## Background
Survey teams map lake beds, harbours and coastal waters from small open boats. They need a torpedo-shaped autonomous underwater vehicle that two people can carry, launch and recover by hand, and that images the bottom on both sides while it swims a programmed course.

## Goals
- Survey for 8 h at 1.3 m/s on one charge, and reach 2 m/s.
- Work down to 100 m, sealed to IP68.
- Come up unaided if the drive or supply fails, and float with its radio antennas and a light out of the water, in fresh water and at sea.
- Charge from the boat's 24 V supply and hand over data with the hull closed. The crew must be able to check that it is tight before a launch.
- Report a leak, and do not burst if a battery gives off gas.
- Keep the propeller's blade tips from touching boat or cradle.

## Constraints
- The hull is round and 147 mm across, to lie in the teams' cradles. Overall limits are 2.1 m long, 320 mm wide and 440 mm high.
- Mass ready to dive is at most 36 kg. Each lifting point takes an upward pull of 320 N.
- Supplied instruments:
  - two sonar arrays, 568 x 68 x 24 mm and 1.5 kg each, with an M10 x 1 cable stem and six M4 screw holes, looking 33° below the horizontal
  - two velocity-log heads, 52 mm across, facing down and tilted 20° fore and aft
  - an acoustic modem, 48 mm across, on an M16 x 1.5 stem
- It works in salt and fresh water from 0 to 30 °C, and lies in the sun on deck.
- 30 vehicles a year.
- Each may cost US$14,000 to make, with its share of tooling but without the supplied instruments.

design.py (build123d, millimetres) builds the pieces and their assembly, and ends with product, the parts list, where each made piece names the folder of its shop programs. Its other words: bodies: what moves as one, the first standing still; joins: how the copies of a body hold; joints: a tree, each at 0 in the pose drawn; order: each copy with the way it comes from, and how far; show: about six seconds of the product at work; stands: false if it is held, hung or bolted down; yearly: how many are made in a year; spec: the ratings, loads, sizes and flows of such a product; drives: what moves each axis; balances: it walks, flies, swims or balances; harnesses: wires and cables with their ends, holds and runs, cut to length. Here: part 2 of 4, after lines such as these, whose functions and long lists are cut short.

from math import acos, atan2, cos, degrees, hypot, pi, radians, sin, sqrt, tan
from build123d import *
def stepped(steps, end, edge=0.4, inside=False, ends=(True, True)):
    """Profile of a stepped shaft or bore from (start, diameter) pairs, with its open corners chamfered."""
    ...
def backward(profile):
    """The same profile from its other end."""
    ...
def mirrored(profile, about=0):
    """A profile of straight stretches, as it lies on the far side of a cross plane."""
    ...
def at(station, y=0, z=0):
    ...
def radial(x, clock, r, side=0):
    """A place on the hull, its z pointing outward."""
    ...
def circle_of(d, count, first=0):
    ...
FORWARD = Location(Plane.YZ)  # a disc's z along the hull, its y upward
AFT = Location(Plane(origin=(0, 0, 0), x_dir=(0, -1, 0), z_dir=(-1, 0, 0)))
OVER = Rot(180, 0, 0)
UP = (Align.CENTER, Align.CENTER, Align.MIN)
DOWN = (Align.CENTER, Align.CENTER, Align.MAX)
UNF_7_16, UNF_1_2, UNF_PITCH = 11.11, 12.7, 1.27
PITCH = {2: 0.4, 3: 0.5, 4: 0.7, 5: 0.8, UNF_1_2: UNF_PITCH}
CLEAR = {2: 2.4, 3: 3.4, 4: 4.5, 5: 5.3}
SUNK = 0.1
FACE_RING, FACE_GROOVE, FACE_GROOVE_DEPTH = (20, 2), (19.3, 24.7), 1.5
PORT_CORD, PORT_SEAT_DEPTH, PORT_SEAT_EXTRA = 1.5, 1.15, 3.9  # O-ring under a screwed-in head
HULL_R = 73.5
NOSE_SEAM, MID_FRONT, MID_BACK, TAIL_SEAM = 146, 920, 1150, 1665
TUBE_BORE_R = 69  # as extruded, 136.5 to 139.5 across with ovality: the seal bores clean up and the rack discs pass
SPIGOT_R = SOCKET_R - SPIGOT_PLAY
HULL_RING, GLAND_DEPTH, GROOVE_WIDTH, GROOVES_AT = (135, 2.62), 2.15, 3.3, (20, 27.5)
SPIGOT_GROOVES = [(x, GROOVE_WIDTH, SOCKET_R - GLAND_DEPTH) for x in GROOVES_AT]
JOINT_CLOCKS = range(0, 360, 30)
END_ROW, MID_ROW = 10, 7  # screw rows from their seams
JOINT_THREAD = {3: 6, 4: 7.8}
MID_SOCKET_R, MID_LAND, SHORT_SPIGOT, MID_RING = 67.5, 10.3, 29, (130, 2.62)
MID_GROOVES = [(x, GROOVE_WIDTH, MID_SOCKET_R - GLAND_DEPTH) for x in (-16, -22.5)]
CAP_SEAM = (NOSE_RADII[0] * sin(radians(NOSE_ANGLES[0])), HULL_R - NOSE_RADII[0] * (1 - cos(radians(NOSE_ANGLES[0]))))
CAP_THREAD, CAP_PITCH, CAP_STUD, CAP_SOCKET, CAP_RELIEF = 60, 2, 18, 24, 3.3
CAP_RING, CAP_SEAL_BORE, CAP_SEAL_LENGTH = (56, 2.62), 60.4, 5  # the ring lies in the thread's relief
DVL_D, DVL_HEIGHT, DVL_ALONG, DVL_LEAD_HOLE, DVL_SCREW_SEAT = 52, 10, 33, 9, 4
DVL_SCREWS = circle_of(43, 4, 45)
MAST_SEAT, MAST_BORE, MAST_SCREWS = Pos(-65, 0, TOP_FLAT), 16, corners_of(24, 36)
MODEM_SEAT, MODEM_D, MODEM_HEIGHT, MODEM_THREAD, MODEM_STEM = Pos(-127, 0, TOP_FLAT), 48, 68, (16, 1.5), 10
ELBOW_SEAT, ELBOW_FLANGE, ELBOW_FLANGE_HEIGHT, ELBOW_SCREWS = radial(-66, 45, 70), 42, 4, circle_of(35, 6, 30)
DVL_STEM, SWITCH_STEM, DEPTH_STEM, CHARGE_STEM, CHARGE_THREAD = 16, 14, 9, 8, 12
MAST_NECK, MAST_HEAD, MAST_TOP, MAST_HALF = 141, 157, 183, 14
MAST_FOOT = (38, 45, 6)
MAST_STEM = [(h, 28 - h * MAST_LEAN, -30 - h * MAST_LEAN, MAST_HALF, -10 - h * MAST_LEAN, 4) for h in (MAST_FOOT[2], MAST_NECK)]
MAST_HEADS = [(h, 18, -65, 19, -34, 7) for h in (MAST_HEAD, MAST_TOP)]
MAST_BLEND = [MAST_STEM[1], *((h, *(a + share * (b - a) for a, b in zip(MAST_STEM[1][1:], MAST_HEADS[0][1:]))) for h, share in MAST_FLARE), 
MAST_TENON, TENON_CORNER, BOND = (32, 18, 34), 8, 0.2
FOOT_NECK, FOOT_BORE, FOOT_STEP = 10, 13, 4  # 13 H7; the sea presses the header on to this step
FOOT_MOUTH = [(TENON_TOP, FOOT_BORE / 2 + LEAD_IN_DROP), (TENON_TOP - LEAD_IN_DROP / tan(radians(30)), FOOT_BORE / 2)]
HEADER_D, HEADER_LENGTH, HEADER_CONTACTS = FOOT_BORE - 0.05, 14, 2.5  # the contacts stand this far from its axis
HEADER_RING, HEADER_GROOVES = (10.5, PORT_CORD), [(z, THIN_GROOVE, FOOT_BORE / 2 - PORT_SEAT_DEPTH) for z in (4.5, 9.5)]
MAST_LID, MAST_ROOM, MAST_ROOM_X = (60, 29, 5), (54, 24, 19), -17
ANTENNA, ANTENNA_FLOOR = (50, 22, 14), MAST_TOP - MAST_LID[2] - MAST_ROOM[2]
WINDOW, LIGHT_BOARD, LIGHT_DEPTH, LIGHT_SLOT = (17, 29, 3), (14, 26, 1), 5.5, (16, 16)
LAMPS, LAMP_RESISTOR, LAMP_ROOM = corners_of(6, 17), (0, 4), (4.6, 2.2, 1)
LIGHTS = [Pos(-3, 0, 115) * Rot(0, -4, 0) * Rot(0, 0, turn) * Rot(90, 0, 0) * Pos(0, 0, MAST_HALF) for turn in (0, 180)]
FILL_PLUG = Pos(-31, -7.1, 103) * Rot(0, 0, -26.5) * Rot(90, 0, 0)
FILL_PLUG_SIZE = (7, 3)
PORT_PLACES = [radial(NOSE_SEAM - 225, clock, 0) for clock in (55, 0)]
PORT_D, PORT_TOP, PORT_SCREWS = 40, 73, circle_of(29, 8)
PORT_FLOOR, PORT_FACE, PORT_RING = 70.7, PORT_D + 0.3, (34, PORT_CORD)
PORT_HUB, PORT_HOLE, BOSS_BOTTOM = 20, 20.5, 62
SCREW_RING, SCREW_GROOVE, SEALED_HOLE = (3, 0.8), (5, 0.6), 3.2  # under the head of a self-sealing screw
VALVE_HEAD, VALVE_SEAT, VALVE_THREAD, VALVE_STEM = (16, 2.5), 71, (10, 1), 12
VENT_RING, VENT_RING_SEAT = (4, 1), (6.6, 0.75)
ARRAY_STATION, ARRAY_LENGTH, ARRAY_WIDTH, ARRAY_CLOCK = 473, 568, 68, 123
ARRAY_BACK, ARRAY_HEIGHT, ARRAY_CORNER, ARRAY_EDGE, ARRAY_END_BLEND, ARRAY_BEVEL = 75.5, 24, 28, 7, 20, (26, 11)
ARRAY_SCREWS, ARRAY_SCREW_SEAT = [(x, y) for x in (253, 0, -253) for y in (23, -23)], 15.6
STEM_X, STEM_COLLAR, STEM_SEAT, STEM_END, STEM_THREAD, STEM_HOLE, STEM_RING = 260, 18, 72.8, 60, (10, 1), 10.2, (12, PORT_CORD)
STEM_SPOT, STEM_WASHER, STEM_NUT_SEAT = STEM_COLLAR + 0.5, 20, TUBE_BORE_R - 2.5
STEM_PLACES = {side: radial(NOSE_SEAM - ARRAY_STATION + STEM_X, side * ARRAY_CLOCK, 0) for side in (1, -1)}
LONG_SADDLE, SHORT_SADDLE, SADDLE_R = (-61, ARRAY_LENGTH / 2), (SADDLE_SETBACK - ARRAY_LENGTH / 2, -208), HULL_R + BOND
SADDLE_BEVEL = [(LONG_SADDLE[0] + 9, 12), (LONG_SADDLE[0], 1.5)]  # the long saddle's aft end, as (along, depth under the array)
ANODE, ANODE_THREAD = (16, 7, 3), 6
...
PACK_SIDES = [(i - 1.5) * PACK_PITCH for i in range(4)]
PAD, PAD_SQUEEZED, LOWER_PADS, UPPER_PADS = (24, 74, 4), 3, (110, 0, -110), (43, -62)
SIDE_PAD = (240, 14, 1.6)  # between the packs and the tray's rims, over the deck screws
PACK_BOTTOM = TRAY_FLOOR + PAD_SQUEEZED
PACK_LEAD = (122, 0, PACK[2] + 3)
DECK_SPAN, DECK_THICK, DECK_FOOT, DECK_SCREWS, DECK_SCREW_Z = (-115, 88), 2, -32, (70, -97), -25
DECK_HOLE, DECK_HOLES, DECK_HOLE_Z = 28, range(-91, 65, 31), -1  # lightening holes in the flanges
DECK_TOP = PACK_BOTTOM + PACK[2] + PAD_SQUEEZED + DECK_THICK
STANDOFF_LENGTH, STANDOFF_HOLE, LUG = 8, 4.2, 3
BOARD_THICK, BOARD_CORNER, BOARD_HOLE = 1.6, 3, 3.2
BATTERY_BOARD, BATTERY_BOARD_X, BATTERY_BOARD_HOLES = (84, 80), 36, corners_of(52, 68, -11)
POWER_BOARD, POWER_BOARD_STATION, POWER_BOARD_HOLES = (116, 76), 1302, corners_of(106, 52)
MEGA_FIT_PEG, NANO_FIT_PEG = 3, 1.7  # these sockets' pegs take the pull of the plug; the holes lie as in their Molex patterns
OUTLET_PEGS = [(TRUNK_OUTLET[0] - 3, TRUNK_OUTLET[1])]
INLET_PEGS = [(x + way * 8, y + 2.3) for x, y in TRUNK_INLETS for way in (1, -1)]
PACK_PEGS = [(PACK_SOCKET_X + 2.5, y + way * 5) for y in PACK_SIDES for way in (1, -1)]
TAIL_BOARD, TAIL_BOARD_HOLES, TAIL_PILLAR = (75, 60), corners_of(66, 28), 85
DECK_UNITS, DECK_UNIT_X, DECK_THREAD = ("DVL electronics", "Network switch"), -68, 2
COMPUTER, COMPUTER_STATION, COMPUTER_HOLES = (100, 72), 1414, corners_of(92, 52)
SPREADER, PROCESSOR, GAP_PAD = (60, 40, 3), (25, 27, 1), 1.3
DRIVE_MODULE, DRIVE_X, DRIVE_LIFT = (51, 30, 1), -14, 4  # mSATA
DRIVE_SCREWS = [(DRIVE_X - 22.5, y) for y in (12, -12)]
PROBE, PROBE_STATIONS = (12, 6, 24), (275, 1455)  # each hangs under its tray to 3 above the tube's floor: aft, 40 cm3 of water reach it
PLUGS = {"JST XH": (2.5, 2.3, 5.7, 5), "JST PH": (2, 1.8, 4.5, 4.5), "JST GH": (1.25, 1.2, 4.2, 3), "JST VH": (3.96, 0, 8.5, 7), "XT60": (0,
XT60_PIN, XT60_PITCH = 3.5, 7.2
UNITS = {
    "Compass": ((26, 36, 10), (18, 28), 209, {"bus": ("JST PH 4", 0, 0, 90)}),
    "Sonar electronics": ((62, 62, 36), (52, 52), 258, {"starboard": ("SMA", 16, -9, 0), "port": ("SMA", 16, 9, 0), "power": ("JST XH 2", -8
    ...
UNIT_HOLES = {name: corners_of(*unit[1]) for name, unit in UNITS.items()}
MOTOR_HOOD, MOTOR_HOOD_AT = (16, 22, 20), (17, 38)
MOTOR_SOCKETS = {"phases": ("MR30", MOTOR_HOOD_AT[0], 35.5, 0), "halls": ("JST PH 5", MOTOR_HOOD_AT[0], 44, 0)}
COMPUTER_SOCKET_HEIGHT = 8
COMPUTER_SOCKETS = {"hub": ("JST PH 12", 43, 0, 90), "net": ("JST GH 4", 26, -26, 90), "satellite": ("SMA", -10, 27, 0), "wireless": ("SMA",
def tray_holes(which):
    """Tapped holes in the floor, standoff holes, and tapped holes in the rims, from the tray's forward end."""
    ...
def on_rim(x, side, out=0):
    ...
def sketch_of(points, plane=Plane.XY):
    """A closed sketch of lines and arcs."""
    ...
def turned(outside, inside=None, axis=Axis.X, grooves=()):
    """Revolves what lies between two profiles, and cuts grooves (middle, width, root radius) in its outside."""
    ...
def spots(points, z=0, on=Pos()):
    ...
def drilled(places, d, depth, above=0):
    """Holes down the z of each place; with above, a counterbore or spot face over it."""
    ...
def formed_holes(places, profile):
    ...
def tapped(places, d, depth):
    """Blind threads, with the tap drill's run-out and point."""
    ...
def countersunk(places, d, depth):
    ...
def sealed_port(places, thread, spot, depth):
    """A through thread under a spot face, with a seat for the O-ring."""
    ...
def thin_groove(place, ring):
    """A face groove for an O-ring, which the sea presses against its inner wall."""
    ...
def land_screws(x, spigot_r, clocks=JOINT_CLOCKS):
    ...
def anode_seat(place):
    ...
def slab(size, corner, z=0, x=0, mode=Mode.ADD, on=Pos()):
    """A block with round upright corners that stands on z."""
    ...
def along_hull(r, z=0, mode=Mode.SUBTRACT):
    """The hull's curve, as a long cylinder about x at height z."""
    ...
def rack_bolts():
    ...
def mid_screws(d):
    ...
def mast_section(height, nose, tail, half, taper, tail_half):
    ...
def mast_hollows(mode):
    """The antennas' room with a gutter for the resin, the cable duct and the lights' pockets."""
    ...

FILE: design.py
def make_mast():
    with BuildPart() as mast:
        for rows in (MAST_STEM, MAST_BLEND, MAST_HEADS):
            loft([mast_section(*row) for row in rows])
        fillet(mast.edges().group_by(Axis.Z)[-1], 3)
        drilled(spots(MAST_SCREWS, MAST_FOOT[2]), 11, 0, above=8)
        slab((MAST_TENON[0] + 2 * BOND, MAST_TENON[1] + 2 * BOND, MAST_TENON[2] + BOND), TENON_CORNER + BOND, MAST_FOOT[2], mode=Mode.SUBTRACT)
        slab((MAST_LID[0] + 2 * BOND, MAST_LID[1] + 2 * BOND, MAST_LID[2]), 10 + BOND, MAST_TOP - MAST_LID[2], MAST_ROOM_X, Mode.SUBTRACT)
        for light in LIGHTS:
            slab((WINDOW[0] + 2 * BOND, WINDOW[1] + 2 * BOND, WINDOW[2] + 1), 5 + BOND, -WINDOW[2], mode=Mode.SUBTRACT, on=light)
        mast_hollows(Mode.SUBTRACT)
        drilled([FILL_PLUG], FILL_PLUG_SIZE[0] + 0.2, FILL_PLUG_SIZE[1], above=2)
    return mast.part


def make_mast_potting():
    """Poured as a liquid once shell and foot are bonded: it takes the size of their hollows."""
    with BuildPart() as resin:
        turned([*FOOT_MOUTH, (FOOT_STEP + HEADER_LENGTH, FOOT_BORE / 2)], axis=Axis.Z)
        mast_hollows(Mode.ADD)
        slab(ANTENNA, 8, ANTENNA_FLOOR, MAST_ROOM_X, Mode.SUBTRACT)
        for light in LIGHTS:
            slab(LIGHT_BOARD, BOARD_CORNER, -LIGHT_DEPTH, mode=Mode.SUBTRACT, on=light)
            with Locations(*spots([*LAMPS, LAMP_RESISTOR], LIGHT_BOARD[2] - LIGHT_DEPTH, light)):
                Box(*LAMP_ROOM, align=UP, mode=Mode.SUBTRACT)
    return resin.part


def make_mast_lid():
    with BuildPart() as lid:
        slab(MAST_LID, 10)
    return lid.part


def make_light_window():
    with BuildPart() as window:
        slab(WINDOW, 5)
    return window.part


def crowned_ring(outside, bore, bottom):
    """A ring that lies against the inside of a tube."""
    add(Pos(0, 0, bottom) * make_ring(bore, outside, HULL_R - bottom))
    along_hull(TUBE_BORE_R, mode=Mode.INTERSECT)


def make_port_boss():
    with BuildPart() as boss:
        crowned_ring(PORT_D, PORT_HOLE, BOSS_BOTTOM)
        drilled(spots(PORT_SCREWS, TUBE_BORE_R), 3, TUBE_BORE_R - BOSS_BOTTOM)
    return boss.part


def make_port_cover():
    with BuildPart() as cover:
        turned(stepped([(PORT_TOP, PORT_D), (PORT_FLOOR, PORT_HUB)], BOSS_BOTTOM, 0), axis=Axis.Z)
        thin_groove(Pos(0, 0, PORT_FLOOR) * OVER, PORT_RING)
        drilled(spots(PORT_SCREWS, PORT_TOP), SEALED_HOLE, PORT_TOP - PORT_FLOOR)
        sealed_port([Pos(0, 0, VALVE_SEAT)], VALVE_THREAD[0], VALVE_HEAD[0] + 0.4, VALVE_SEAT - BOSS_BOTTOM)
    return cover.part


def make_stem_washer():
    with BuildPart() as washer:
        crowned_ring(STEM_WASHER, STEM_HOLE, STEM_NUT_SEAT)
    return washer.part


def saddle_sketch(span):
    with BuildSketch() as plan:
        RectangleRounded(ARRAY_LENGTH, ARRAY_WIDTH, ARRAY_CORNER)
        with Locations((sum(span) / 2, 0)):
            Rectangle(span[1] - span[0], 2 * ARRAY_WIDTH, mode=Mode.INTERSECT)
    return plan.sketch


def saddle_screws(span):
    return [(x, y) for x, y in ARRAY_SCREWS if span[0] < x < span[1]]


def saddle(span):
    extrude(saddle_sketch(span), amount=-12)
    along_hull(SADDLE_R, -ARRAY_BACK)
    drilled(spots(saddle_screws(span)), 4, 12)


def make_long_saddle():
    with BuildPart() as part:
        saddle(LONG_SADDLE)
        wedge = [(x, -depth) for x, depth in (*SADDLE_BEVEL, (LONG_SADDLE[0], SADDLE_BEVEL[0][1]))]
        extrude(sketch_of(wedge, Plane.XZ), amount=ARRAY_WIDTH, both=True, mode=Mode.SUBTRACT)
        drilled([Pos(STEM_X, 0, 0)], STEM_SPOT, 12)
    return part.part


def make_short_saddle():
    with BuildPart() as part:
        saddle(SHORT_SADDLE)
        tapped(ANODE_SEATS.values(), 3, ANODE_THREAD)
    return part.part


def make_handle():
    toe, gap = HANDLE_LENGTH / 2, HANDLE_GAP / 2
    with BuildPart() as handle:
        with BuildSketch(Plane.XZ) as side:
            with BuildLine():
                for way in (1, -1):
                    Polyline(*[(way * x, z) for x, z in (HANDLE_SHOULDER, (toe, HANDLE_TOE), (toe, 60), (gap, 60), (gap, HANDLE_CROOK[1] - 3))])
                ThreePointArc(HANDLE_SHOULDER, (0, HANDLE_TOP), (-HANDLE_SHOULDER[0], HANDLE_SHOULDER[1]))
                ThreePointArc((gap, HANDLE_CROOK[1] - 3), (0, HANDLE_UNDER), (-gap, HANDLE_CROOK[1] - 3))
            make_face()
            fillet(side.vertices().group_by(Axis.Y)[-1], 60)
            fillet(side.vertices().filter_by_position(Axis.Y, HANDLE_TOE, HANDLE_CROOK[1]), 9)
        extrude(amount=HANDLE_WIDTH / 2, both=True)
        fillet([e for face in handle.faces().filter_by(Plane.XZ) for e in face.edges() if e.center().Z > 61], 5)
        along_hull(HULL_R)
        with Locations(*[(way * BAND_SPACING / 2, 0, BAND_LIFT) for way in (1, -1)]):
            Box(BAND_WIDTH + 1, 2 * HANDLE_WIDTH, 2.5, align=UP, mode=Mode.SUBTRACT)
    return handle.part


def make_handle_stop():
    with BuildPart() as stop:
        slab(HANDLE_STOP, 3, HANDLE_STOP_TOP - HANDLE_STOP[2])
        fillet(stop.edges().group_by(Axis.Z)[-1], 1.5)
        along_hull(SADDLE_R)
    return stop.part


def rail(which):
    front, back = RAILS[which]
    with BuildPart() as bar:
        Box(back - front, RAIL_WIDTH, RAIL_HEIGHT, align=(Align.MAX, Align.CENTER, Align.MIN))
        along_hull(HULL_R, RAIL_BOTTOM)
        with Locations(*[(x, 0, 0) for x in RAIL_NOTCHES[which]]):
            Box(RAIL_NOTCH, 2 * RAIL_WIDTH, RAIL_BOTTOM - BAND_LIFT, align=UP, mode=Mode.SUBTRACT)
        extrude(sketch_of([(0, 0), (0, RAIL_BEVEL[1]), (-RAIL_BEVEL[0], 0)], Plane.XZ), amount=RAIL_WIDTH, both=True, mode=Mode.SUBTRACT)
        if which == "aft":
            with Locations((front - back, 0, 0)):
                Box(2 * RAIL_STEP[0], 2 * RAIL_WIDTH, RAIL_STEP[1], align=UP, mode=Mode.SUBTRACT)
        drilled([Pos(x, 0, RAIL_HEIGHT) for x in RAIL_HOLES[which]], 4, RAIL_HEIGHT)
    return bar.part


def make_forward_rail():
    return rail("forward")


def make_aft_rail():
    return rail("aft")


def weight_screws():
    return spots([(RAIL_PITCH / 2, 0), (-RAIL_PITCH / 2, 0)], WEIGHT[2])


def make_trim_weight():
    with BuildPart() as weight:
        slab(WEIGHT, 5)
        countersunk(weight_screws(), 4, WEIGHT[2])
    return weight.part


# ---------------------------------------------------------------- tail


def strut_seat_sketch():
    with BuildSketch() as seat:
        with Locations((-STRUT_PAD[0] / 2, 0)):
            RectangleRounded(2 * STRUT_PAD[0] + 2 * STRUT_PLAY, STRUT_PAD[1] + 2 * STRUT_PLAY, 3.5)
    return seat.sketch


def make_tail_cone():
    with BuildPart() as cone:
        turned(TAIL_OUTSIDE, TAIL_INSIDE, grooves=SPIGOT_GROOVES)
        tapped(land_screws(END_ROW, SPIGOT_R), 3, JOINT_THREAD[3])
        tapped(tail_screws(), 3, TAIL_THREAD)
        sealed_port([radial(FIN_X, clock, GLAND_SEAT) for clock in FIN_CLOCKS.values()], GLAND_THREAD[0], GLAND_SPOT, 12)
        sealed_port([DEPTH_PORT], DEPTH_THREAD[0], DEPTH_SPOT, 10)
        anode_seat(TAIL_ANODE_SEAT)
        for clock in STRUT_CLOCKS:
            seat = radial(STRUT_FRONT, clock, STRUT_SEAT)
            extrude(Plane(seat) * strut_seat_sketch(), amount=10, mode=Mode.SUBTRACT)
            tapped([seat * Pos(0, y, 0) for y in STRUT_SCREWS], 3, STRUT_THREAD)
        # test port between the cartridge's two O-rings
        drilled([TEST_PORT], TEST_SPOT, 0, above=6)
        drilled([TEST_PORT], *VENT_RING_SEAT)
        drilled([TEST_PORT], 4, TAIL_THREAD)
        drilled([TEST_PORT], 4 - PITCH[4], TEST_DEPTH)
    return cone.part


def tail_screws():
    return spots(MOUNT_SCREWS, MOUNT_STEP, FORWARD) + spots(CARRIER_SCREWS, CARRIER_STEP, FORWARD) + spots(CARTRIDGE_SCREWS, CARTRIDGE_STEP, FORWARD)


def fin_section(height):
    """A NACA four-digit foil with a blunt trailing edge."""
    leading = FIN_TIP_LEADING + (FIN_TIP - height) * tan(radians(FIN_SWEEP))
    chord = leading - FIN_TRAILING
    half = lambda u: 5 * FIN_THICK * chord * (0.2969 * sqrt(u) - 0.126 * u - 0.3516 * u**2 + 0.2843 * u**3 - 0.1036 * u**4) + u * FIN_EDGE / 2
    flank = [(leading - u * chord, half(u)) for u in (1, 0.8, 0.6, 0.4, 0.25, 0.12, 0.05, 0.012)]
    with BuildSketch(Plane.XY.offset(height)) as foil:
        with BuildLine():
            curve = Spline(*flank, (leading, 0), *[(x, -y) for x, y in flank[::-1]])
            Line(curve @ 1, curve @ 0)
        make_face()
    return foil.sketch


def make_fin():
    boss = GLAND_D / 2 + 0.5
    with BuildPart() as fin:
        loft([fin_section(FIN_HEEL - 2), fin_section(FIN_TIP)], ruled=True)
        root = [(FIN_TRAILING - 1, FIN_HEEL - 0.5), (-boss, FIN_ROOT), (boss, FIN_ROOT), (60, FIN_TOE + 2), (60, 30), (FIN_TRAILING - 1, 30)]
        extrude(sketch_of(root, Plane.XZ), amount=15, both=True, mode=Mode.SUBTRACT)
        drilled([Pos(0, 0, FIN_ROOT) * OVER], INSERT_D + 0.2, INSERT_LENGTH)
        drilled([Pos(0, 0, FIN_SCREW_Z) * Rot(90, 0, 0)], CLEAR[FIN_SCREW], 10)
    return fin.part


def make_fin_insert():
    with BuildPart() as insert:
        turned(INSERT_OUTSIDE, INSERT_INSIDE, Axis.Z)
        drilled([Pos(0, 0, FIN_SCREW_Z - FIN_ROOT) * Rot(90, 0, 0)], FIN_SCREW, INSERT_D)
    return insert.part

def make_fin_stock():
    with BuildPart() as stock:
        turned(STOCK_OUTSIDE, axis=Axis.Z, grooves=STOCK_GROOVES)
        with Locations((0, STOCK_FLAT, STOCK_FLAT_SPAN[0])):
            Box(8, 2, STOCK_FLAT_SPAN[1] - STOCK_FLAT_SPAN[0], align=(Align.CENTER, Align.MIN, Align.MIN), mode=Mode.SUBTRACT)
        with Locations(*[(0, way * (TANG / 2 + 2), TANG_TOP) for way in (1, -1)]):
            Box(8, 4, 5, align=DOWN, mode=Mode.SUBTRACT)
    return stock.part


def make_fin_gland():
    with BuildPart() as gland:
        turned(GLAND_OUTSIDE, GLAND_INSIDE, Axis.Z, GLAND_GROOVES)
        r, depth = GLAND_PIN[0] / 2, GLAND_PIN[1]
        formed_holes(spots(GLAND_PINS, GLAND_TOP), [(0.01, r), (0.6 * r - depth, r), (-depth, 0)])
    return gland.part


def make_seal_spacer():
    with BuildPart() as spacer:
        turned(SPACER_OUTSIDE, SPACER_INSIDE, Axis.Z)
    return spacer.part


def coupler_slot(inset=0):
    """A slot whose mouths flare, so that it finds the tang as the carrier slides in."""
    half, knee, end = COUPLER_SLOT / 2 - inset, COUPLER_KNEE + inset * tan(radians(COUPLER_FLARE / 2)), COUPLER_D / 2 + 1
    flank = [(knee, half), (end, half + (end - knee) * tan(radians(COUPLER_FLARE)))]
    mouth = [(x, -y) for x, y in flank] + flank[::-1]
    return mouth + [(-x, -y) for x, y in mouth]


def spline_outline(play=0):
    roots, tips = circle_of(SPLINE_ROOT - play, SPLINE_TEETH), circle_of(SPLINE_D - play, SPLINE_TEETH, 180 / SPLINE_TEETH)
    return [corner for tooth in zip(roots, tips) for corner in tooth]


def make_fin_coupler():
    with BuildPart() as coupler:
        turned(COUPLER_OUTSIDE, COUPLER_INSIDE, Axis.Z)
        extrude(sketch_of(spline_outline(), Plane.XY.offset(COUPLER_END)), amount=SPLINE_TOP - COUPLER_END, mode=Mode.SUBTRACT)
        extrude(sketch_of(coupler_slot(), Plane.XY.offset(COUPLER_SLOT_FLOOR)), amount=5, mode=Mode.SUBTRACT)
        drilled([COUPLER_SCREW], 5, 0, above=5)
        countersunk([COUPLER_SCREW], 2, 2)
    return coupler.part


def carrier_sketch():
    with BuildSketch() as plan:
        for turn in (45, -45):
            SlotOverall(2 * CARRIER_REACH, CARRIER_EAR_WIDTH, rotation=turn)
        Rectangle(2 * SERVO_TAB, 2 * SERVO_TAB)
        fillet([v for v in plan.vertices() if hypot(v.X, v.Y) < 40], 5)
    return plan.sketch


def servo_seats():
    """The middle of each servo's face on the carrier."""
    return [radial(FIN_X + SERVO_X - CARRIER_STEP, clock, SERVO_TAB) for clock in FIN_CLOCKS.values()]


def servo_screws(z=0):
    return [seat * Pos(way * SERVO_HOLES / 2, 0, z) for seat in servo_seats() for way in (1, -1)]


def make_servo_carrier():
    with BuildPart() as carrier:
        extrude(Plane.YZ * carrier_sketch(), amount=CARRIER_EAR)
        slab((2 * SERVO_TAB, 2 * SERVO_TAB, CARRIER_LENGTH), CARRIER_CORNER, on=AFT)
        drilled([FORWARD], CARRIER_BORE, CARRIER_LENGTH, above=CARRIER_EAR)
        drilled(spots(CARRIER_SCREWS, CARRIER_EAR, FORWARD), CLEAR[3], CARRIER_EAR)
        for seat in servo_seats():
            slab(SERVO_POCKET, SERVO_CORNER, -SERVO_POCKET[2], mode=Mode.SUBTRACT, on=seat)
        tapped(servo_screws(), 2, SERVO_THREAD)
    return carrier.part


def make_motor_mount():
    with BuildPart() as mount:
        Cylinder(MOUNT_D / 2, MOUNT_THICK, align=UP)
        drilled([Pos(0, 0, MOUNT_THICK)], MOUNT_BORE, MOUNT_THICK)
        drilled(spots(MOTOR_SCREWS, MOUNT_THICK), CLEAR[4], MOUNT_THICK)
        drilled(spots(MOUNT_SCREWS, MOUNT_THICK), CLEAR[3], MOUNT_THICK)
        drilled(spots(MOUNT_LEAD_HOLES, MOUNT_THICK), MOUNT_LEAD_HOLE, MOUNT_THICK)
        drilled(spots(TAIL_BOARD_HOLES, MOUNT_THICK), 3, MOUNT_THICK)
    return mount.part


def make_shaft_cartridge():
    with BuildPart() as cartridge:
        turned(CARTRIDGE_OUTSIDE, CARTRIDGE_INSIDE, grooves=CARTRIDGE_GROOVES)
        drilled(spots(CARTRIDGE_SCREWS, FRONT_BEARING, FORWARD), CLEAR[3], FRONT_BEARING - CARTRIDGE_STEP)
        drilled([Pos(SEAL_CLIP_X, 0, 0) * FORWARD], SEAL_CLIP_D, SEAL_CLIP_GROOVE)
    return cartridge.part


def make_bearing_spacer():
    with BuildPart() as spacer:
        turned(BEARING_SPACER_OUTSIDE, BEARING_SPACER_INSIDE, Axis.Z)
    return spacer.part


def make_bearing_retainer():
    with BuildPart() as retainer:
        Cylinder(CARTRIDGE_FLANGE / 2, RETAINER_THICK, align=UP)
        drilled([Pos(0, 0, RETAINER_THICK)], RETAINER_BORE, RETAINER_THICK)
        drilled(spots(CARTRIDGE_SCREWS, RETAINER_THICK), CLEAR[3], RETAINER_THICK)
    return retainer.part


def make_propeller_shaft():
    with BuildPart() as shaft:
        turned(SHAFT_OUTSIDE, grooves=SHAFT_GROOVES)
        with Locations((SHAFT_FRONT, 0, SHAFT_FLAT)):
            Box(2 * SHAFT_FLAT_LENGTH, SHAFT_D, 2, align=UP, mode=Mode.SUBTRACT)
        drilled([Pos(DRIVE_PIN_X, 0, SHAFT_D)], DRIVE_PIN_HOLE, 2 * SHAFT_D)
    return shaft.part


def blade_plane(r):
    """Across a blade at radius r: x round the shaft, y along it."""
    return Plane.XZ.offset(-r).shift_origin((0, r, HUB_LENGTH / 2))


def blade_rise(r, half):
    return -half * BLADE_PITCH / (2 * pi * hypot(r, half))


def blade_section(r, half, thick):
    rise, edge = blade_rise(r, half), BLADE_EDGE / 2 * hypot(1, blade_rise(r, half) / half)
    with BuildSketch(blade_plane(r)) as section:
        with BuildLine():
            back = Spline((-half, edge - rise), (0, thick / 2), (half, edge + rise))
            face = Spline((-half, -edge - rise), (0, -thick / 2), (half, rise - edge))
            Line(back @ 0, face @ 0)
            Line(back @ 1, face @ 1)
        make_face()
    return section.sketch


def drive_slot():
    with BuildPart() as slot:
        with BuildSketch(Plane.XZ):
            SlotOverall(2 * DRIVE_SLOT_DEPTH, DRIVE_SLOT, rotation=90)
        extrude(amount=HUB_D / 2 + 2, both=True)
    return slot.part


def propeller_casting():
    with BuildPart() as propeller:
        Cylinder(HUB_D / 2, HUB_LENGTH, align=UP, rotation=(0, 0, 30))
        blade = loft([blade_section(*row) for row in BLADE], mode=Mode.PRIVATE)
        with PolarLocations(0, BLADE_COUNT):
            add(blade)
        fillet([e for e in propeller.edges() if abs(hypot(*tuple(e @ 0.5)[:2]) - HUB_D / 2) < 0.01 and e.geom_type not in (GeomType.LINE, GeomType.CIRCLE) and e.length > 5], BLADE_FILLET)
        add(drive_slot(), mode=Mode.SUBTRACT)
    return propeller.part


def make_propeller():
    with BuildPart() as propeller:
        add(propeller_casting())
        drilled([OVER], CLEAR[NUT_THREAD], HUB_LENGTH)
        drilled([OVER], HUB_BORE, HUB_SEAT)
    return propeller.part


def make_shroud():
    with BuildPart() as shroud:
        revolve(sketch_of(SHROUD_SECTION), Axis.X)
        for clock in STRUT_CLOCKS:
            pad = radial(STRUT_FRONT - STRUT_SPAN - SHROUD_FRONT, clock, 0)
            with Locations(pad * Pos(-STRUT_PAD[0] / 2 - STRUT_PLAY / 2, 0, SHROUD_SEAT)):
                Box(30, STRUT_PAD[1] + STRUT_PLAY, 10, align=(Align.MIN, Align.CENTER, Align.MAX), mode=Mode.SUBTRACT)
            screws = [pad * Pos(0, y, SHROUD_SCREW_SEAT) for y in STRUT_SCREWS]
            drilled(screws, CLEAR[3], 5)
            drilled(screws, 6.4, 0, above=4)
    return shroud.part


def strut_sketch(span=STRUT_SPAN):
    with BuildSketch() as plan:
        with Locations((0, 0), (-span, 0)):
            RectangleRounded(*STRUT_PAD, 3)
        Rectangle(span, STRUT_WIDTH, align=(Align.MAX, Align.CENTER))
        fillet([v for v in plan.vertices() if abs(v.Y) < STRUT_WIDTH / 2 + 0.1], 3)
    return plan.sketch


def make_strut():
    under = [(10, 0), (-STRUT_FLAT, 0), (STRUT_FLAT - STRUT_SPAN, STRUT_RISE), (-10 - STRUT_SPAN, STRUT_RISE)]
    mitre = STRUT_THICK * tan(radians(STRUT_BEND / 2))
    with BuildPart() as strut:
        with BuildSketch(Plane.XZ) as side:
            Polygon(*[(x + mitre, z + STRUT_THICK) for x, z in under], *under[::-1], align=None)
            fillet(side.vertices().filter_by_position(Axis.X, -STRUT_SPAN, 0), STRUT_BEND_R + STRUT_THICK / 2)
        extrude(amount=STRUT_PAD[1], both=True)
        extrude(strut_sketch(), amount=20, both=True, mode=Mode.INTERSECT)
        drilled([Pos(0, y, STRUT_THICK) for y in STRUT_SCREWS], CLEAR[3], STRUT_THICK)
        drilled([Pos(-STRUT_SPAN, y, STRUT_RISE + STRUT_THICK) for y in STRUT_SCREWS], 3, STRUT_THICK)
    return strut.part


# ---------------------------------------------------------------- racks and boards


def channel(width, web, rim, thick):
    """The section of a sheet with two flanges: the outside of its web at one height, the flanges' edges at another."""
    way = 1 if rim > web else -1
    with BuildSketch(Plane.YZ) as section:
        with Locations((0, web + way * 100)):
            RectangleRounded(width, 200, 2 * thick)
            RectangleRounded(width - 2 * thick, 200 - 2 * thick, thick, mode=Mode.SUBTRACT)
        with Locations((0, rim + way * 100)):
            Rectangle(2 * width, 200, mode=Mode.SUBTRACT)
    return section.sketch


def pierce_tray(which):
    tapped_holes, standoffs, rim_holes = tray_holes(which)
    drilled(spots(tapped_holes, TRAY_FLOOR) + [on_rim(*hole) for hole in rim_holes], 3, TRAY_THICK)
    if standoffs:
        drilled(spots(standoffs, TRAY_FLOOR), STANDOFF_HOLE, TRAY_THICK)


def gusset():
    """The port one, from the tray's forward end: a rim that rises, and is bent outward as an ear."""
    start, top, ear = (TRAYS["forward"][0] - s for s in (*GUSSET_SLOPE, EAR_STATION))
    with BuildPart() as plate:
        with BuildSketch():
            with Locations((ear + 100, TRAY_WIDTH / 2 - TRAY_THICK + 100)):
                RectangleRounded(200, 200, 2 * TRAY_THICK)
                RectangleRounded(200 - 2 * TRAY_THICK, 200 - 2 * TRAY_THICK, TRAY_THICK, mode=Mode.SUBTRACT)
            Rectangle(-2 * ear, 2 * EAR_REACH, mode=Mode.INTERSECT)
        extrude(amount=EAR_HALF, both=True)
        fillet(plate.edges().filter_by(Axis.X).group_by(Axis.Y)[-1], EAR_CORNER)
        side = [(start, -EAR_HALF), (start, TRAY_RIM), (top, EAR_HALF), (ear, EAR_HALF), (ear, -EAR_HALF)]
        extrude(sketch_of(side, Plane.XZ), amount=DISC_R, both=True, mode=Mode.INTERSECT)
    return plate.part


def make_forward_tray():
    front, back = TRAYS["forward"]
    with BuildPart() as sheet:
        add(gusset())
        mirror(about=Plane.XZ)
        extrude(Pos(front - FORWARD_RIMS[0], 0, 0) * channel(TRAY_WIDTH, TRAY_FLOOR - TRAY_THICK, TRAY_RIM, TRAY_THICK), amount=FORWARD_RIMS[0] - FORWARD_RIMS[1])
        with Locations((0, 0, TRAY_FLOOR)):
            Box(back - front, TONGUE_WIDTH, TRAY_THICK, align=(Align.MAX, Align.CENTER, Align.MAX))
        drilled(spots(rack_bolts(), front - EAR_STATION + TRAY_THICK, FORWARD), CLEAR[4], TRAY_THICK)
        pierce_tray("forward")
    return sheet.part


def make_aft_tray():
    with BuildPart() as sheet:
        extrude(channel(TRAY_WIDTH, TRAY_FLOOR - TRAY_THICK, TRAY_RIM, TRAY_THICK), amount=TRAYS["aft"][0] - TRAYS["aft"][1])
        pierce_tray("aft")
        drilled(spots(DRAINS, TRAY_FLOOR), DRAIN, TRAY_THICK)
    return sheet.part


def deck_holes():
    """Standoff holes for the battery board, and tapped holes for a cased unit."""
    return [(BATTERY_BOARD_X + x, y) for x, y in BATTERY_BOARD_HOLES], [(DECK_UNIT_X + x, y) for x, y in UNIT_HOLES["Network switch"]]


def make_battery_deck():
    standoffs, tapped_holes = deck_holes()
    with BuildPart() as deck:
        extrude(Pos(DECK_SPAN[0], 0, 0) * channel(TRAY_WIDTH + 2 * DECK_THICK, DECK_TOP, DECK_FOOT, DECK_THICK), amount=DECK_SPAN[1] - DECK_SPAN[0])
        drilled([on_rim(x, side, DECK_THICK) for x in DECK_SCREWS for side in (1, -1)], CLEAR[3], DECK_THICK)
        drilled([Pos(0, 0, DECK_HOLE_Z - DECK_SCREW_Z) * on_rim(x, side, DECK_THICK) for x in DECK_HOLES for side in (1, -1)], DECK_HOLE, DECK_THICK)
        drilled(spots(standoffs, DECK_TOP), STANDOFF_HOLE, DECK_THICK)
        drilled(spots(tapped_holes, DECK_TOP), DECK_THREAD, DECK_THICK)
    return deck.part


def disc_sketch(cradle):
    """A slot for the tray; above it a bar that stops the batteries and a window for the cables, or nothing in a cradle."""
    floor, top = TRAY_FLOOR - TRAY_THICK, DISC_R if cradle else DISC_BAR[0]
    with BuildSketch() as window:
        Circle(DISC_WINDOW_R)
        with Locations((0, DISC_BAR[1])):
            Rectangle(2 * DISC_R, DISC_R, align=(Align.CENTER, Align.MAX), mode=Mode.SUBTRACT)
        fillet(window.vertices(), 6)
    with BuildSketch() as plan:
        Circle(DISC_R)
        with Locations((0, LIMBER_DEPTH - DISC_R - LIMBER_R)):
            Circle(LIMBER_R, mode=Mode.SUBTRACT)
        with Locations((0, floor)):
            RectangleRounded(TRAY_WIDTH + 2 * DISC_PLAY, top - floor, 3.5, align=(Align.CENTER, Align.MIN), mode=Mode.SUBTRACT)
        if cradle:
            with Locations((0, CRADLE_TOP)):
                Rectangle(3 * DISC_R, DISC_R, align=(Align.CENTER, Align.MIN), mode=Mode.SUBTRACT)
            fillet(plan.vertices().group_by(Axis.Y)[-1], 4)
        else:
            add(window.sketch, mode=Mode.SUBTRACT)
    return plan.sketch


def disc_screws():
    return [Pos(x, DISC_SCREW_SEAT, 0) * Rot(90, 0, 0) for x in DISC_SCREWS]


def disc(cradle):
    with BuildPart() as plate:
        extrude(disc_sketch(cradle), amount=DISC_THICK / 2, both=True)
        drilled(disc_screws(), CLEAR[3], 10)
        drilled(disc_screws(), DISC_SCREW_BORE, 0, above=16)
        if not cradle:
            drilled(spots(rack_bolts(), DISC_THICK / 2), CLEAR[4], DISC_THICK)
            drilled([seat * Pos(0, 0, DISC_THICK / 2) for seat in ANCHOR_SEATS.values()], ANCHOR_PIN, DISC_THICK)
            drilled([seat * Pos(0, 0, DISC_THICK / 2) for seat in ANCHOR_SEATS.values()], ANCHOR_RECESS, DISC_THICK - ANCHOR_GRIP)
    return plate.part


def make_tray_disc():
    return disc(False)


def make_tray_cradle():
    return disc(True)


def make_battery_pad():
    with BuildPart() as pad:
        slab(PAD, 2)
    return pad.part


def make_side_pad():
    with BuildPart() as pad:
        slab(SIDE_PAD, 2)
    return pad.part


def make_heat_spreader():
    with BuildPart() as plate:
        slab(SPREADER, 3)
    return plate.part


def bare_board(size, holes=(), thick=BOARD_THICK, pegs=()):
    with BuildPart() as board:
        slab((*size[:2], thick), BOARD_CORNER)
        if holes:
            drilled(spots(holes, thick), BOARD_HOLE, thick)
        for d, places in pegs:
            drilled(spots(places, thick), d, thick)
    return board.part


def make_battery_board():
    return bare_board(BATTERY_BOARD, BATTERY_BOARD_HOLES, pegs=[(MEGA_FIT_PEG, OUTLET_PEGS), (NANO_FIT_PEG, PACK_PEGS)])


def make_power_board():
    return bare_board(POWER_BOARD, POWER_BOARD_HOLES, pegs=[(MEGA_FIT_PEG, INLET_PEGS)])


def make_tail_board():
    return bare_board(TAIL_BOARD, TAIL_BOARD_HOLES)


def make_light_board():
    return bare_board(LIGHT_BOARD, thick=LIGHT_BOARD[2])


# ---------------------------------------------------------------- bought parts


def hexagon(flats, z, height, mode=Mode.ADD):
    with BuildSketch(Plane.XY.offset(z)) as sketch:
        RegularPolygon(flats / 2, 6, major_radius=False)
    extrude(sketch.sketch, amount=height, mode=mode)


def make_screw(standard, d, length):
    shank = [(0.12 * d - length, d / 2), (-length, 0.38 * d)]
    if standard == "ISO4762":
        r, key = {2: (1.9, 1.5), 3: (2.75, 2.5), 4: (3.5, 3)}[d]
        head = [(d, 0.9 * r), (0.9 * d, r), (0, r), (0, d / 2)]
    elif standard == "ISO7380":
        key = {3: 2, 4: 2.5}[d]
        head = [(0.55 * d, 0.42 * d), (0.08 * d, 0.95 * d, d), (0, 0.95 * d), (0, d / 2)]
    elif standard == "pan":
        key = {3: 2}[d]
        head = [(0.75 * d, 0.42 * d), (0.4 * d, d, d), (0, d), (0, d / 2)]
    elif standard == "ISO10642":
        key = {2: 1.3, 3: 2, 4: 2.5}[d]
        head = [(0, 1.12 * d), (-0.62 * d, d / 2)]
    else:
        key, head = d / 2, [(0, d / 2)]
    with BuildPart() as screw:
        turned(head + shank, axis=Axis.Z)
        hexagon(key, head[0][0], -0.4 * d, Mode.SUBTRACT)
    return screw.part


def make_port_screw():
    with BuildPart() as screw:
        add(make_screw(*SCREWS["Port screw"]))
        add(make_ring(SCREW_RING[0], *SCREW_GROOVE), mode=Mode.SUBTRACT)
    return screw.part


def make_o_ring(bore, cord):
    with BuildPart() as ring:
        Torus((bore + cord) / 2, cord / 2)
    return ring.part


def make_ring(bore, outside, height):
    with BuildPart() as ring:
        Cylinder(outside / 2, height, align=UP)
        if bore:
            drilled([Pos(0, 0, height)], bore, height)
    return ring.part


def make_e_clip(groove, outside, thick):
    with BuildPart() as clip:
        add(make_ring(groove, outside, thick))
        Box(outside, 0.8 * groove, thick, align=(Align.MIN, Align.CENTER, Align.MIN), mode=Mode.SUBTRACT)
    return clip.part


def make_bore_circlip():
    with BuildPart() as clip:
        add(make_ring(SEAL_CLIP_D - 4.4, SEAL_CLIP_D, 1))
        with Locations((6.6, 3), (6.6, -3)):
            Cylinder(1.7, 1, align=UP)
            Cylinder(0.85, 1, align=UP, mode=Mode.SUBTRACT)
        Box(SEAL_CLIP_D, 3, 1, align=(Align.MIN, Align.CENTER, Align.MIN), mode=Mode.SUBTRACT)
    return clip.part


def make_locknut():
    with BuildPart() as nut:
        hexagon(8, 0, 4.7)
        turned([(NUT_HEIGHT, 3.3), (4.7, 3.8)], axis=Axis.Z)
        drilled([Pos(0, 0, NUT_HEIGHT)], NUT_THREAD, NUT_HEIGHT)
    return nut.part


def make_stem_nut():
    with BuildPart() as nut:
        hexagon(16, 0, 5)
        drilled([OVER], STEM_THREAD[0], 5)
    return nut.part


def make_shaft_anode():
    outside, length, depth = SHAFT_ANODE
    with BuildPart() as cap:
        Cylinder(outside / 2, length, align=UP)
        fillet(cap.edges().sort_by(Axis.Z)[-1], 4)
        drilled([OVER], NUT_THREAD, depth)
        hexagon(4, length, -4, Mode.SUBTRACT)
    return cap.part


def make_hull_anode():
    with BuildPart() as anode:
        add(make_ring(CLEAR[4], *HULL_ANODE))
        fillet(anode.edges().group_by(Axis.Z)[-1].sort_by(SortBy.LENGTH)[-1], 3)
        drilled([Pos(0, 0, HULL_ANODE_CORE)], 8, 0, above=HULL_ANODE[1])
    return anode.part


def make_pillar():
    with BuildPart() as pillar:
        hexagon(5.5, 0, TAIL_PILLAR)
        Cylinder(1.5, 5, align=DOWN)
        drilled([Pos(0, 0, TAIL_PILLAR)], 3, 6)
    return pillar.part


def make_bush():
    bore, outside, flange, length, lip = BUSH
    with BuildPart() as bush:
        turned(stepped([(lip, flange), (0, outside)], -length, 0.2), stepped([(lip, bore)], -length, 0.3, True), Axis.Z)
    return bush.part


def make_lip_seal(outside):
    r, w = outside / 2 + 0.02, LIP_SEAL_WIDTH
    with BuildPart() as seal:
        turned([(w, r), (0, r)], [(w, r - 1), (1.5, r - 1), (1.5, 5.6), (w, 5), (w, SHAFT_D / 2), (w - 1, SHAFT_D / 2), (0, 4.6)], Axis.Z)
    return seal.part


def make_screwed_fitting(head, height, thread, stem, key=0):
    """A round head on a threaded stem, with a hexagon socket or two spanner flats."""
    with BuildPart() as fitting:
        turned(stepped([(height, head), (0, thread)], -stem, 0.5), axis=Axis.Z)
        if key:
            hexagon(key, height, -0.6 * height, Mode.SUBTRACT)
        else:
            with Locations(*[(0, way * head / 2, height) for way in (1, -1)]):
                Box(head, 3, 0.6 * height, align=DOWN, mode=Mode.SUBTRACT)
    return fitting.part


def make_mast_header():
    with BuildPart() as header:
        turned(stepped([(HEADER_LENGTH, HEADER_D)], 0, 0.7), axis=Axis.Z, grooves=HEADER_GROOVES)
    return header.part


def make_modem():
    with BuildPart() as modem:
        Cylinder(MODEM_D / 2, MODEM_HEIGHT, align=UP)
        fillet(modem.edges().sort_by(Axis.Z)[-1], 4)
        Cylinder(MODEM_THREAD[0] / 2, MODEM_STEM, align=DOWN)
    return modem.part


def make_charge_socket():
    with BuildPart() as body:
        hexagon(19, 0, 6)
        turned(stepped([(16, 15.5), (0, UNF_1_2)], -CHARGE_STEM), axis=Axis.Z)
        drilled(spots(circle_of(8, 6), 16), 1.6, 8)
    return body.part


def make_socket_cap():
    with BuildPart() as cap:
        Cylinder(10.5, 17, align=UP)
        fillet(cap.edges().sort_by(Axis.Z)[-1], 3)
        drilled([OVER], 15.5, 12)
    return cap.part


def make_dvl_transducer():
    with BuildPart() as head:
        Cylinder(DVL_D / 2, DVL_HEIGHT, align=UP)
        drilled([Pos(0, 0, DVL_HEIGHT)], 35, 0.6)
        drilled(spots(DVL_SCREWS, DVL_SCREW_SEAT), CLEAR[3], DVL_SCREW_SEAT)
        drilled(spots(DVL_SCREWS, DVL_SCREW_SEAT), 6.2, 0, above=DVL_HEIGHT)
        Cylinder(3.5, DVL_STEM, align=DOWN)
    return head.part


def make_array():
    run, fall = ARRAY_BEVEL
    seat, crease = STEM_SEAT - ARRAY_BACK, ARRAY_LENGTH / 2 - run
    end = [(crease + 2 * run, 0), (crease + 2 * run, ARRAY_HEIGHT - 2 * fall), (crease, ARRAY_HEIGHT)]
    with BuildPart() as array:
        slab((ARRAY_LENGTH, ARRAY_WIDTH, ARRAY_HEIGHT + 1), ARRAY_CORNER)
        with BuildSketch(Plane.XZ) as side:
            Polygon(*end, *mirrored(end), align=None)
            fillet(side.vertices().group_by(Axis.Y)[-1], ARRAY_END_BLEND)
        extrude(amount=ARRAY_WIDTH, both=True, mode=Mode.INTERSECT)
        upper = array.edges().filter_by(lambda edge: edge.bounding_box().min.Z > 1)
        fillet(upper - upper.filter_by(Axis.Y).sort_by(Axis.X)[1:-1], ARRAY_EDGE)
        drilled(spots(ARRAY_SCREWS, ARRAY_SCREW_SEAT), CLEAR[4], ARRAY_SCREW_SEAT)
        drilled(spots(ARRAY_SCREWS, ARRAY_SCREW_SEAT), 7.6, 0, above=ARRAY_HEIGHT)
        with Locations((STEM_X, 0, 0)):
            Cylinder(STEM_COLLAR / 2, -seat, align=DOWN)
            Cylinder(STEM_THREAD[0] / 2, ARRAY_BACK - STEM_END, align=DOWN)
        thin_groove(Pos(STEM_X, 0, seat) * OVER, STEM_RING)
    return array.part


def make_block(size, corner, hole=0):
    with BuildPart() as block:
        slab(size, corner)
        if hole:
            drilled([Pos(0, 0, size[2])], hole, size[2])
    return block.part


def make_tie_anchor():
    with BuildPart() as anchor:
        r, catch = ANCHOR_PIN / 2 - 0.05, -ANCHOR_GRIP - 0.1
        turned([(0, r), (catch, r), (catch, ANCHOR_PIN / 2 + ANCHOR_BARB), (catch - 2.5, r - 0.5)], axis=Axis.Z)
        Box(3, 2 * ANCHOR_PIN, 2 * DISC_THICK, mode=Mode.INTERSECT)
        with Locations((0, 0, -1)):
            Box(ANCHOR_PIN, 1.4, DISC_THICK, align=DOWN, mode=Mode.SUBTRACT)
        with Locations((0, ANCHOR_REACH, 0)):
            Box(6, ANCHOR_REACH + 3, 2, align=(Align.CENTER, Align.MAX, Align.MIN))
            Box(4, 1.6, 14, align=(Align.CENTER, Align.MAX, Align.MIN))
        with Locations((0, ANCHOR_REACH, 14)):
            Box(4, 3, 1.5, align=(Align.CENTER, Align.MAX, Align.MAX))
    return anchor.part


def band_tangent(half):
    """The clock angle, from the handle or rail that lifts it, at which a band meets the hull."""
    return degrees(atan2(half, BAND_LIFT) + acos(HULL_R / hypot(half, BAND_LIFT)))


def band_outline(out):
    r, top, bottom = HULL_R + out, radians(band_tangent(HANDLE_WIDTH / 2)), radians(band_tangent(RAIL_WIDTH / 2))
    half = [(RAIL_WIDTH / 2 + out * tan(bottom / 2), -BAND_LIFT - out), (r * sin(bottom), -r * cos(bottom)), (r * sin(top), r * cos(top), r), (HANDLE_WIDTH / 2 + out * tan(top / 2), BAND_LIFT + out)]
    return sketch_of(half + [(-p[0], p[1], *[r] * (len(p) > 2)) for p in backward(half)], Plane.YZ)


def make_band():
    with BuildPart() as band:
        extrude(band_outline(BAND_THICK), amount=BAND_WIDTH / 2, both=True)
        extrude(band_outline(0), amount=BAND_WIDTH, both=True, mode=Mode.SUBTRACT)
    return band.part

def make_band_worm():
    with BuildPart() as worm:
        Box(14, 4, 18, align=(Align.CENTER, Align.MIN, Align.CENTER))
        with Locations((0, 5.5, 0)):
            Cylinder(4.8, 18)
        with BuildSketch(Plane.XY.offset(9)):
            with Locations((0, 5.5)):
                RegularPolygon(3.5, 6, major_radius=False)
        extrude(amount=5)
    return worm.part


def make_servo_case():
    with BuildPart() as case:
        slab(SERVO, SERVO_CORNER, SERVO_BOTTOM, SERVO_X)
        slab((SERVO_HOLES + 5.5, SERVO[1], GROMMET_HEIGHT - 2 * GROMMET_LIP), 2, SERVO_TAB + GROMMET_LIP, SERVO_X)
        drilled(SERVO_GROMMETS, GROMMET_WAIST, 0, above=GROMMET_HEIGHT)
        drilled([Pos(0, 0, SERVO_BOTTOM + SERVO[2])], SPLINE_D + 0.06, 6)
    return case.part


def make_servo_grommet():
    with BuildPart() as grommet:
        outside = stepped([(GROMMET_HEIGHT, GROMMET_D), (GROMMET_HEIGHT - GROMMET_LIP, GROMMET_WAIST), (GROMMET_LIP, GROMMET_D)], 0, 0)
        turned(outside, [(GROMMET_HEIGHT, 1.05), (0, 1.05)], Axis.Z)
    return grommet.part


def make_servo_output():
    top = SERVO_BOTTOM + SERVO[2]
    with BuildPart() as spline:
        with Locations((0, 0, top)):
            Cylinder(SPLINE_D / 2, 6, align=DOWN)
        extrude(sketch_of(spline_outline(SPLINE_PLAY), Plane.XY.offset(top)), amount=SPLINE_TOP - top)
        drilled([Pos(0, 0, SPLINE_TOP)], 2, SPLINE_THREAD)
    return spline.part


def make_motor_stator():
    with BuildPart() as stator:
        slab((MOTOR_SIDE, MOTOR_SIDE, MOTOR_LENGTH), 4)
        Cylinder(MOTOR_PILOT / 2, 1.6, align=DOWN)
        slab(MOTOR_HOOD, 2, MOTOR_LENGTH - MOTOR_HOOD[2], on=Pos(*MOTOR_HOOD_AT))
        cut_sockets(MOTOR_SOCKETS, MOTOR_LENGTH)
        drilled([Pos(0, 0, MOTOR_LENGTH - 14)], 29, MOTOR_LENGTH - 26)
        drilled([Pos(0, 0, MOTOR_LENGTH - 5)], COUPLING_BORE + 0.06, MOTOR_LENGTH)
        drilled([place * OVER for place in spots(MOTOR_SCREWS)], 4, 9)
    return stator.part


def make_motor_rotor():
    with BuildPart() as rotor:
        turned(stepped([(MOTOR_LENGTH - 6, COUPLING_BORE), (MOTOR_LENGTH - 14.1, 28), (12.1, COUPLING_BORE)], -MOTOR_SHAFT), axis=Axis.Z)
        with Locations((0, SHAFT_FLAT + 1, -6)):
            Box(SHAFT_D, 2, MOTOR_SHAFT, align=DOWN, mode=Mode.SUBTRACT)
    return rotor.part


def sectors(angle, count, first):
    """Sectors of the coupling's ring of jaws."""
    with BuildSketch() as plan:
        with PolarLocations(0, count, first):
            Polygon((0, 0), *[(COUPLING_D, way * COUPLING_D * tan(radians(angle / 2))) for way in (-1, 1)], align=None)
        Circle(COUPLING_D / 2, mode=Mode.INTERSECT)
        Circle(JAW_BORE / 2, mode=Mode.SUBTRACT)
    return plan.sketch


def make_coupling_hub():
    with BuildPart() as hub:
        add(make_ring(COUPLING_BORE + 0.02, COUPLING_D, COUPLING_HUB))
        extrude(sectors(JAW_ANGLE, 2, 45), amount=1 - COUPLING_GAP)
        drilled([COUPLING_SCREW], 3, 0, above=COUPLING_D)
    return hub.part


def make_coupling_spider():
    with BuildPart() as spider:
        Cylinder(JAW_BORE / 2, COUPLING_GAP - 2)
        extrude(sectors(90 - JAW_ANGLE, 4, 0), amount=COUPLING_GAP / 2 - 1, both=True)
        with PolarLocations((JAW_BORE + COUPLING_D) / 4, 4):  # pips keep the hubs apart
            Cylinder(0.8, COUPLING_GAP)
    return spider.part


def make_battery_pack():
    with BuildPart() as pack:
        Box(*PACK, align=UP)
        fillet(pack.edges().filter_by(Axis.X), 4)
        slab((12, 11, 7), 2, PACK[2] - 1, PACK_LEAD[0] + 6)
    return pack.part


def plug_size(plug):
    family, _, pins = plug.rpartition(" ") if plug not in PLUGS else (plug, "", 0)
    pitch, more, thick, depth = PLUGS[family]
    return pitch * int(pins) + more + 0.4, thick + 0.4, depth


def cut_sockets(sockets, height):
    for plug, x, y, turn in sockets.values():
        with Locations(Pos(x, y, height) * Rot(0, 0, turn)):
            Box(*plug_size(plug), align=DOWN, mode=Mode.SUBTRACT)
            if plug == "XT60":
                with GridLocations(XT60_PITCH, 0, 2, 1):
                    Cylinder(XT60_PIN / 2, plug_size(plug)[2], align=DOWN)
            if plug == "SMA":
                Cylinder(2.3, plug_size(plug)[2], align=DOWN)


def make_unit(name):
    size, _, _, sockets = UNITS[name]
    with BuildPart() as case:
        slab(size, 3)
        with Locations(*spots(UNIT_HOLES[name], LUG)):
            Box(11, 11, size[2], align=UP, mode=Mode.SUBTRACT)
        drilled(spots(UNIT_HOLES[name], LUG), CLEAR[DECK_THREAD if name in DECK_UNITS else 3], LUG)
        cut_sockets(sockets, size[2])
    return case.part


def make_computer():
    with BuildPart() as computer:
        add(bare_board(COMPUTER, COMPUTER_HOLES))
        Box(*PROCESSOR, align=DOWN)
        for plug, x, y, turn in COMPUTER_SOCKETS.values():
            with Locations(Pos(x, y, 0) * Rot(0, 0, turn)):
                Box(plug_size(plug)[0] + 1.6, plug_size(plug)[1] + 1.6, COMPUTER_SOCKET_HEIGHT, align=UP)
        cut_sockets(COMPUTER_SOCKETS, COMPUTER_SOCKET_HEIGHT)
        slab((6, DRIVE_MODULE[1], DRIVE_LIFT + 2), 0.5, x=DRIVE_X + DRIVE_MODULE[0] / 2 + 3)  # mSATA socket
        with Locations(*spots(DRIVE_SCREWS)):
            Cylinder(2.5, DRIVE_LIFT, align=UP)
        drilled(spots(DRIVE_SCREWS, DRIVE_LIFT), 2, DRIVE_LIFT)
    return computer.part


def make_solid_state_drive():
    with BuildPart() as card:
        slab(DRIVE_MODULE, 1, x=DRIVE_X)
        for x in (-8, 10):
            slab((14, 18, 1.2), 0.5, DRIVE_MODULE[2], DRIVE_X + x)
        drilled(spots(DRIVE_SCREWS, DRIVE_MODULE[2]), CLEAR[2], DRIVE_MODULE[2])
    return card.part


# ---------------------------------------------------------------- places in the vehicle

NOSE, MID, TAIL = at(NOSE_SEAM), at(MID_FRONT), at(TAIL_SEAM)
ABOUT = Rot(0, 0, 180)
RINGS = [MID, at(MID_BACK) * ABOUT]
MAST, ELBOW = MID * MAST_SEAT, MID * ELBOW_SEAT
HEADER = MAST * Pos(0, 0, FOOT_STEP)
PORTS, STEMS = [NOSE * place for place in PORT_PLACES], [NOSE * place for place in STEM_PLACES.values()]
HULL_ANODES = [MID * MID_ANODE_SEAT, TAIL * TAIL_ANODE_SEAT]
ARRAYS = {side: at(ARRAY_STATION) * radial(0, side * ARRAY_CLOCK, ARRAY_BACK) for side in (1, -1)}
FINS = [TAIL * radial(FIN_X, clock, 0) for clock in FIN_CLOCKS.values()]
STRUTS = [TAIL * radial(STRUT_FRONT, clock, 0) for clock in STRUT_CLOCKS]
FLANK_WORM = radial(0, FIRST_WORM_CLOCK, HULL_R + BAND_THICK)
LOW_WORM = radial(0, 180 - band_tangent(RAIL_WIDTH / 2), HULL_R + BAND_THICK, -15) * ABOUT
WEIGHTS = [at(s, 0, -RAIL_BOTTOM) * OVER for s in WEIGHT_STATIONS]
STACKS = [at(s) for s in STACK_STATIONS]
PACKS = [stack * Pos(0, y, PACK_BOTTOM) for stack in STACKS for y in PACK_SIDES]
BATTERY_BOARDS = [stack * Pos(BATTERY_BOARD_X, 0, DECK_TOP - DECK_THICK + STANDOFF_LENGTH) for stack in STACKS]
POWER_BOARD_PLACE, COMPUTER_PLACE = (at(s, 0, TRAY_FLOOR - TRAY_THICK + STANDOFF_LENGTH) for s in (POWER_BOARD_STATION, COMPUTER_STATION))
BOARD_HOLES = [p for board in BATTERY_BOARDS for p in spots(BATTERY_BOARD_HOLES, on=board)] + spots(POWER_BOARD_HOLES, on=POWER_BOARD_PLACE) + spots(COMPUTER_HOLES, on=COMPUTER_PLACE)
UNIT_PLACES = {name: at(unit[2], 0, TRAY_FLOOR) for name, unit in UNITS.items() if unit[2]} | {name: stack * Pos(DECK_UNIT_X, 0, DECK_TOP) for name, stack in zip(DECK_UNITS, STACKS)}
SCREWED_UNITS = [name for name in UNITS if name not in ("Compass", *DECK_UNITS)]
MOTOR = TAIL * Pos(MOTOR_FACE, 0, 0) * FORWARD
TAIL_BOARD_PLACE = MOTOR * Pos(0, 0, TAIL_PILLAR)
PROBES = [at(s, 0, TRAY_FLOOR - TRAY_THICK) * OVER for s in PROBE_STATIONS]
ANTENNA_PLACE = MAST * Pos(MAST_ROOM_X, 0, ANTENNA_FLOOR)
IN_FACE_GROOVE, IN_PORT_SEAT, FLUSH = Pos(0, 0, -FACE_GROOVE_DEPTH / 2), Pos(0, 0, -PORT_SEAT_DEPTH / 2), Pos(0, 0, -SUNK)


def on_shaft(x):
    return TAIL * Pos(x, 0, 0) * AFT


# Every screw is set with medium-strength thread locker, or in plastics with a nylon patch.
SCREWS = {
    "Nose screw": ("ISO10642", 3, 10), "Hull screw": ("ISO10642", 3, 8), "Small ring screw": ("ISO10642", 3, 10), "Large ring screw": ("ISO10642", 4, 12),
    "Mast screw": ("ISO7380", 4, 12), "Elbow screw": ("ISO7380", 3, 10), "DVL screw": ("ISO4762", 3, 10), "Port screw": ("pan", 3, 10),
    "Array screw": ("ISO4762", 4, 20), "Anode screw": ("ISO7380", 3, 8), "Hull anode screw": ("ISO4762", 4, 10), "Weight screw": ("ISO10642", 4, 12),
    "Strut screw": ("ISO7380", 3, 8), "Shroud screw": ("ISO7380", 3, 6), "Test port screw": ("ISO7380", 4, 6), "Fin set screw": ("ISO4026", FIN_SCREW, SET_SCREW_LENGTH), "Coupler screw": ("ISO10642", 2, 6), "Coupling set screw": ("ISO4026", 3, SET_SCREW_LENGTH),
    "Servo screw": ("ISO4762", 2, 8), "Carrier screw": ("ISO4762", 3, 10), "Mount screw": ("ISO4762", 3, 12), "Cartridge screw": ("ISO7380", 3, 12), "Motor screw": ("ISO4762", 4, 12),
    "Rack bolt": ("ISO4762", 4, 20), "Disc screw": ("ISO4762", 3, 12), "Deck screw": ("ISO7380", 3, 5), "Board screw": ("ISO4762", 3, 6), "Unit screw": ("ISO4762", 3, 6),
    "Small unit screw": ("ISO4762", DECK_THREAD, 5), "Compass screw": ("ISO4762", 3, 6), "Drive screw": ("ISO4762", 2, 4),
}
O_RINGS = {
    "Hull O-ring": HULL_RING, "Midsection O-ring": MID_RING, "Cap O-ring": CAP_RING, "Face O-ring": FACE_RING, "Cartridge O-ring": CARTRIDGE_RING, "Stock O-ring": STOCK_RING, "Vent O-ring": VENT_RING,
    "Gland O-ring": (GLAND_THREAD[0], PORT_CORD), "Port O-ring": (11.2, PORT_CORD), "Socket O-ring": (13, PORT_CORD), "Sensor O-ring": (8, PORT_CORD),
    "Cover O-ring": PORT_RING, "Valve O-ring": (VALVE_THREAD[0], PORT_CORD), "Stem O-ring": STEM_RING, "Screw O-ring": SCREW_RING, "Header O-ring": HEADER_RING,
}
PLACES = {
    "Midsection": [MID],
    "Coupling ring": RINGS,
    "Forward tube": [NOSE],
    "Aft tube": [at(MID_BACK)],
    "Nose": [NOSE],
    "Nose cap": [NOSE * Pos(CAP_SEAM[0], 0, 0)],
    "Cap O-ring": [NOSE * Pos(CAP_SEAM[0] - CAP_RELIEF / 2, 0, 0) * FORWARD],
    "Hull O-ring": [on * Pos(x, 0, 0) * FORWARD for on in (*RINGS, NOSE * ABOUT, TAIL) for x in GROOVES_AT],
    "Midsection O-ring": [ring * Pos(groove[0], 0, 0) * FORWARD for ring in RINGS for groove in MID_GROOVES],
    "Nose screw": [NOSE * radial(-END_ROW, clock, HULL_R) * FLUSH for clock in JOINT_CLOCKS],
    "Hull screw": [on * radial(row, clock, HULL_R) * FLUSH for on, row in ((RINGS[0], MID_ROW), (RINGS[1], MID_ROW), (TAIL, END_ROW)) for clock in JOINT_CLOCKS],
    "Small ring screw": [MID * place * FLUSH for place in mid_screws(3)],
    "Large ring screw": [MID * place * FLUSH for place in mid_screws(4)],
    "Mast foot": [MAST],
    "Mast header": [HEADER],
    "Header O-ring": [HEADER * Pos(0, 0, groove[0]) for groove in HEADER_GROOVES],
    "Mast": [MAST],
    "Mast potting": [MAST],
    "Mast lid": [MAST * Pos(MAST_ROOM_X, 0, MAST_TOP - MAST_LID[2])],
    "Antenna set": [ANTENNA_PLACE],
    "Light board": [MAST * light * Pos(0, 0, -LIGHT_DEPTH) for light in LIGHTS],
    "Light window": [MAST * light * Pos(0, 0, -WINDOW[2]) for light in LIGHTS],
    "Mast plug": [MAST * FILL_PLUG * OVER],
    "Mast screw": spots(MAST_SCREWS, MAST_FOOT[2], MAST),
    "Acoustic modem": [MID * MODEM_SEAT],
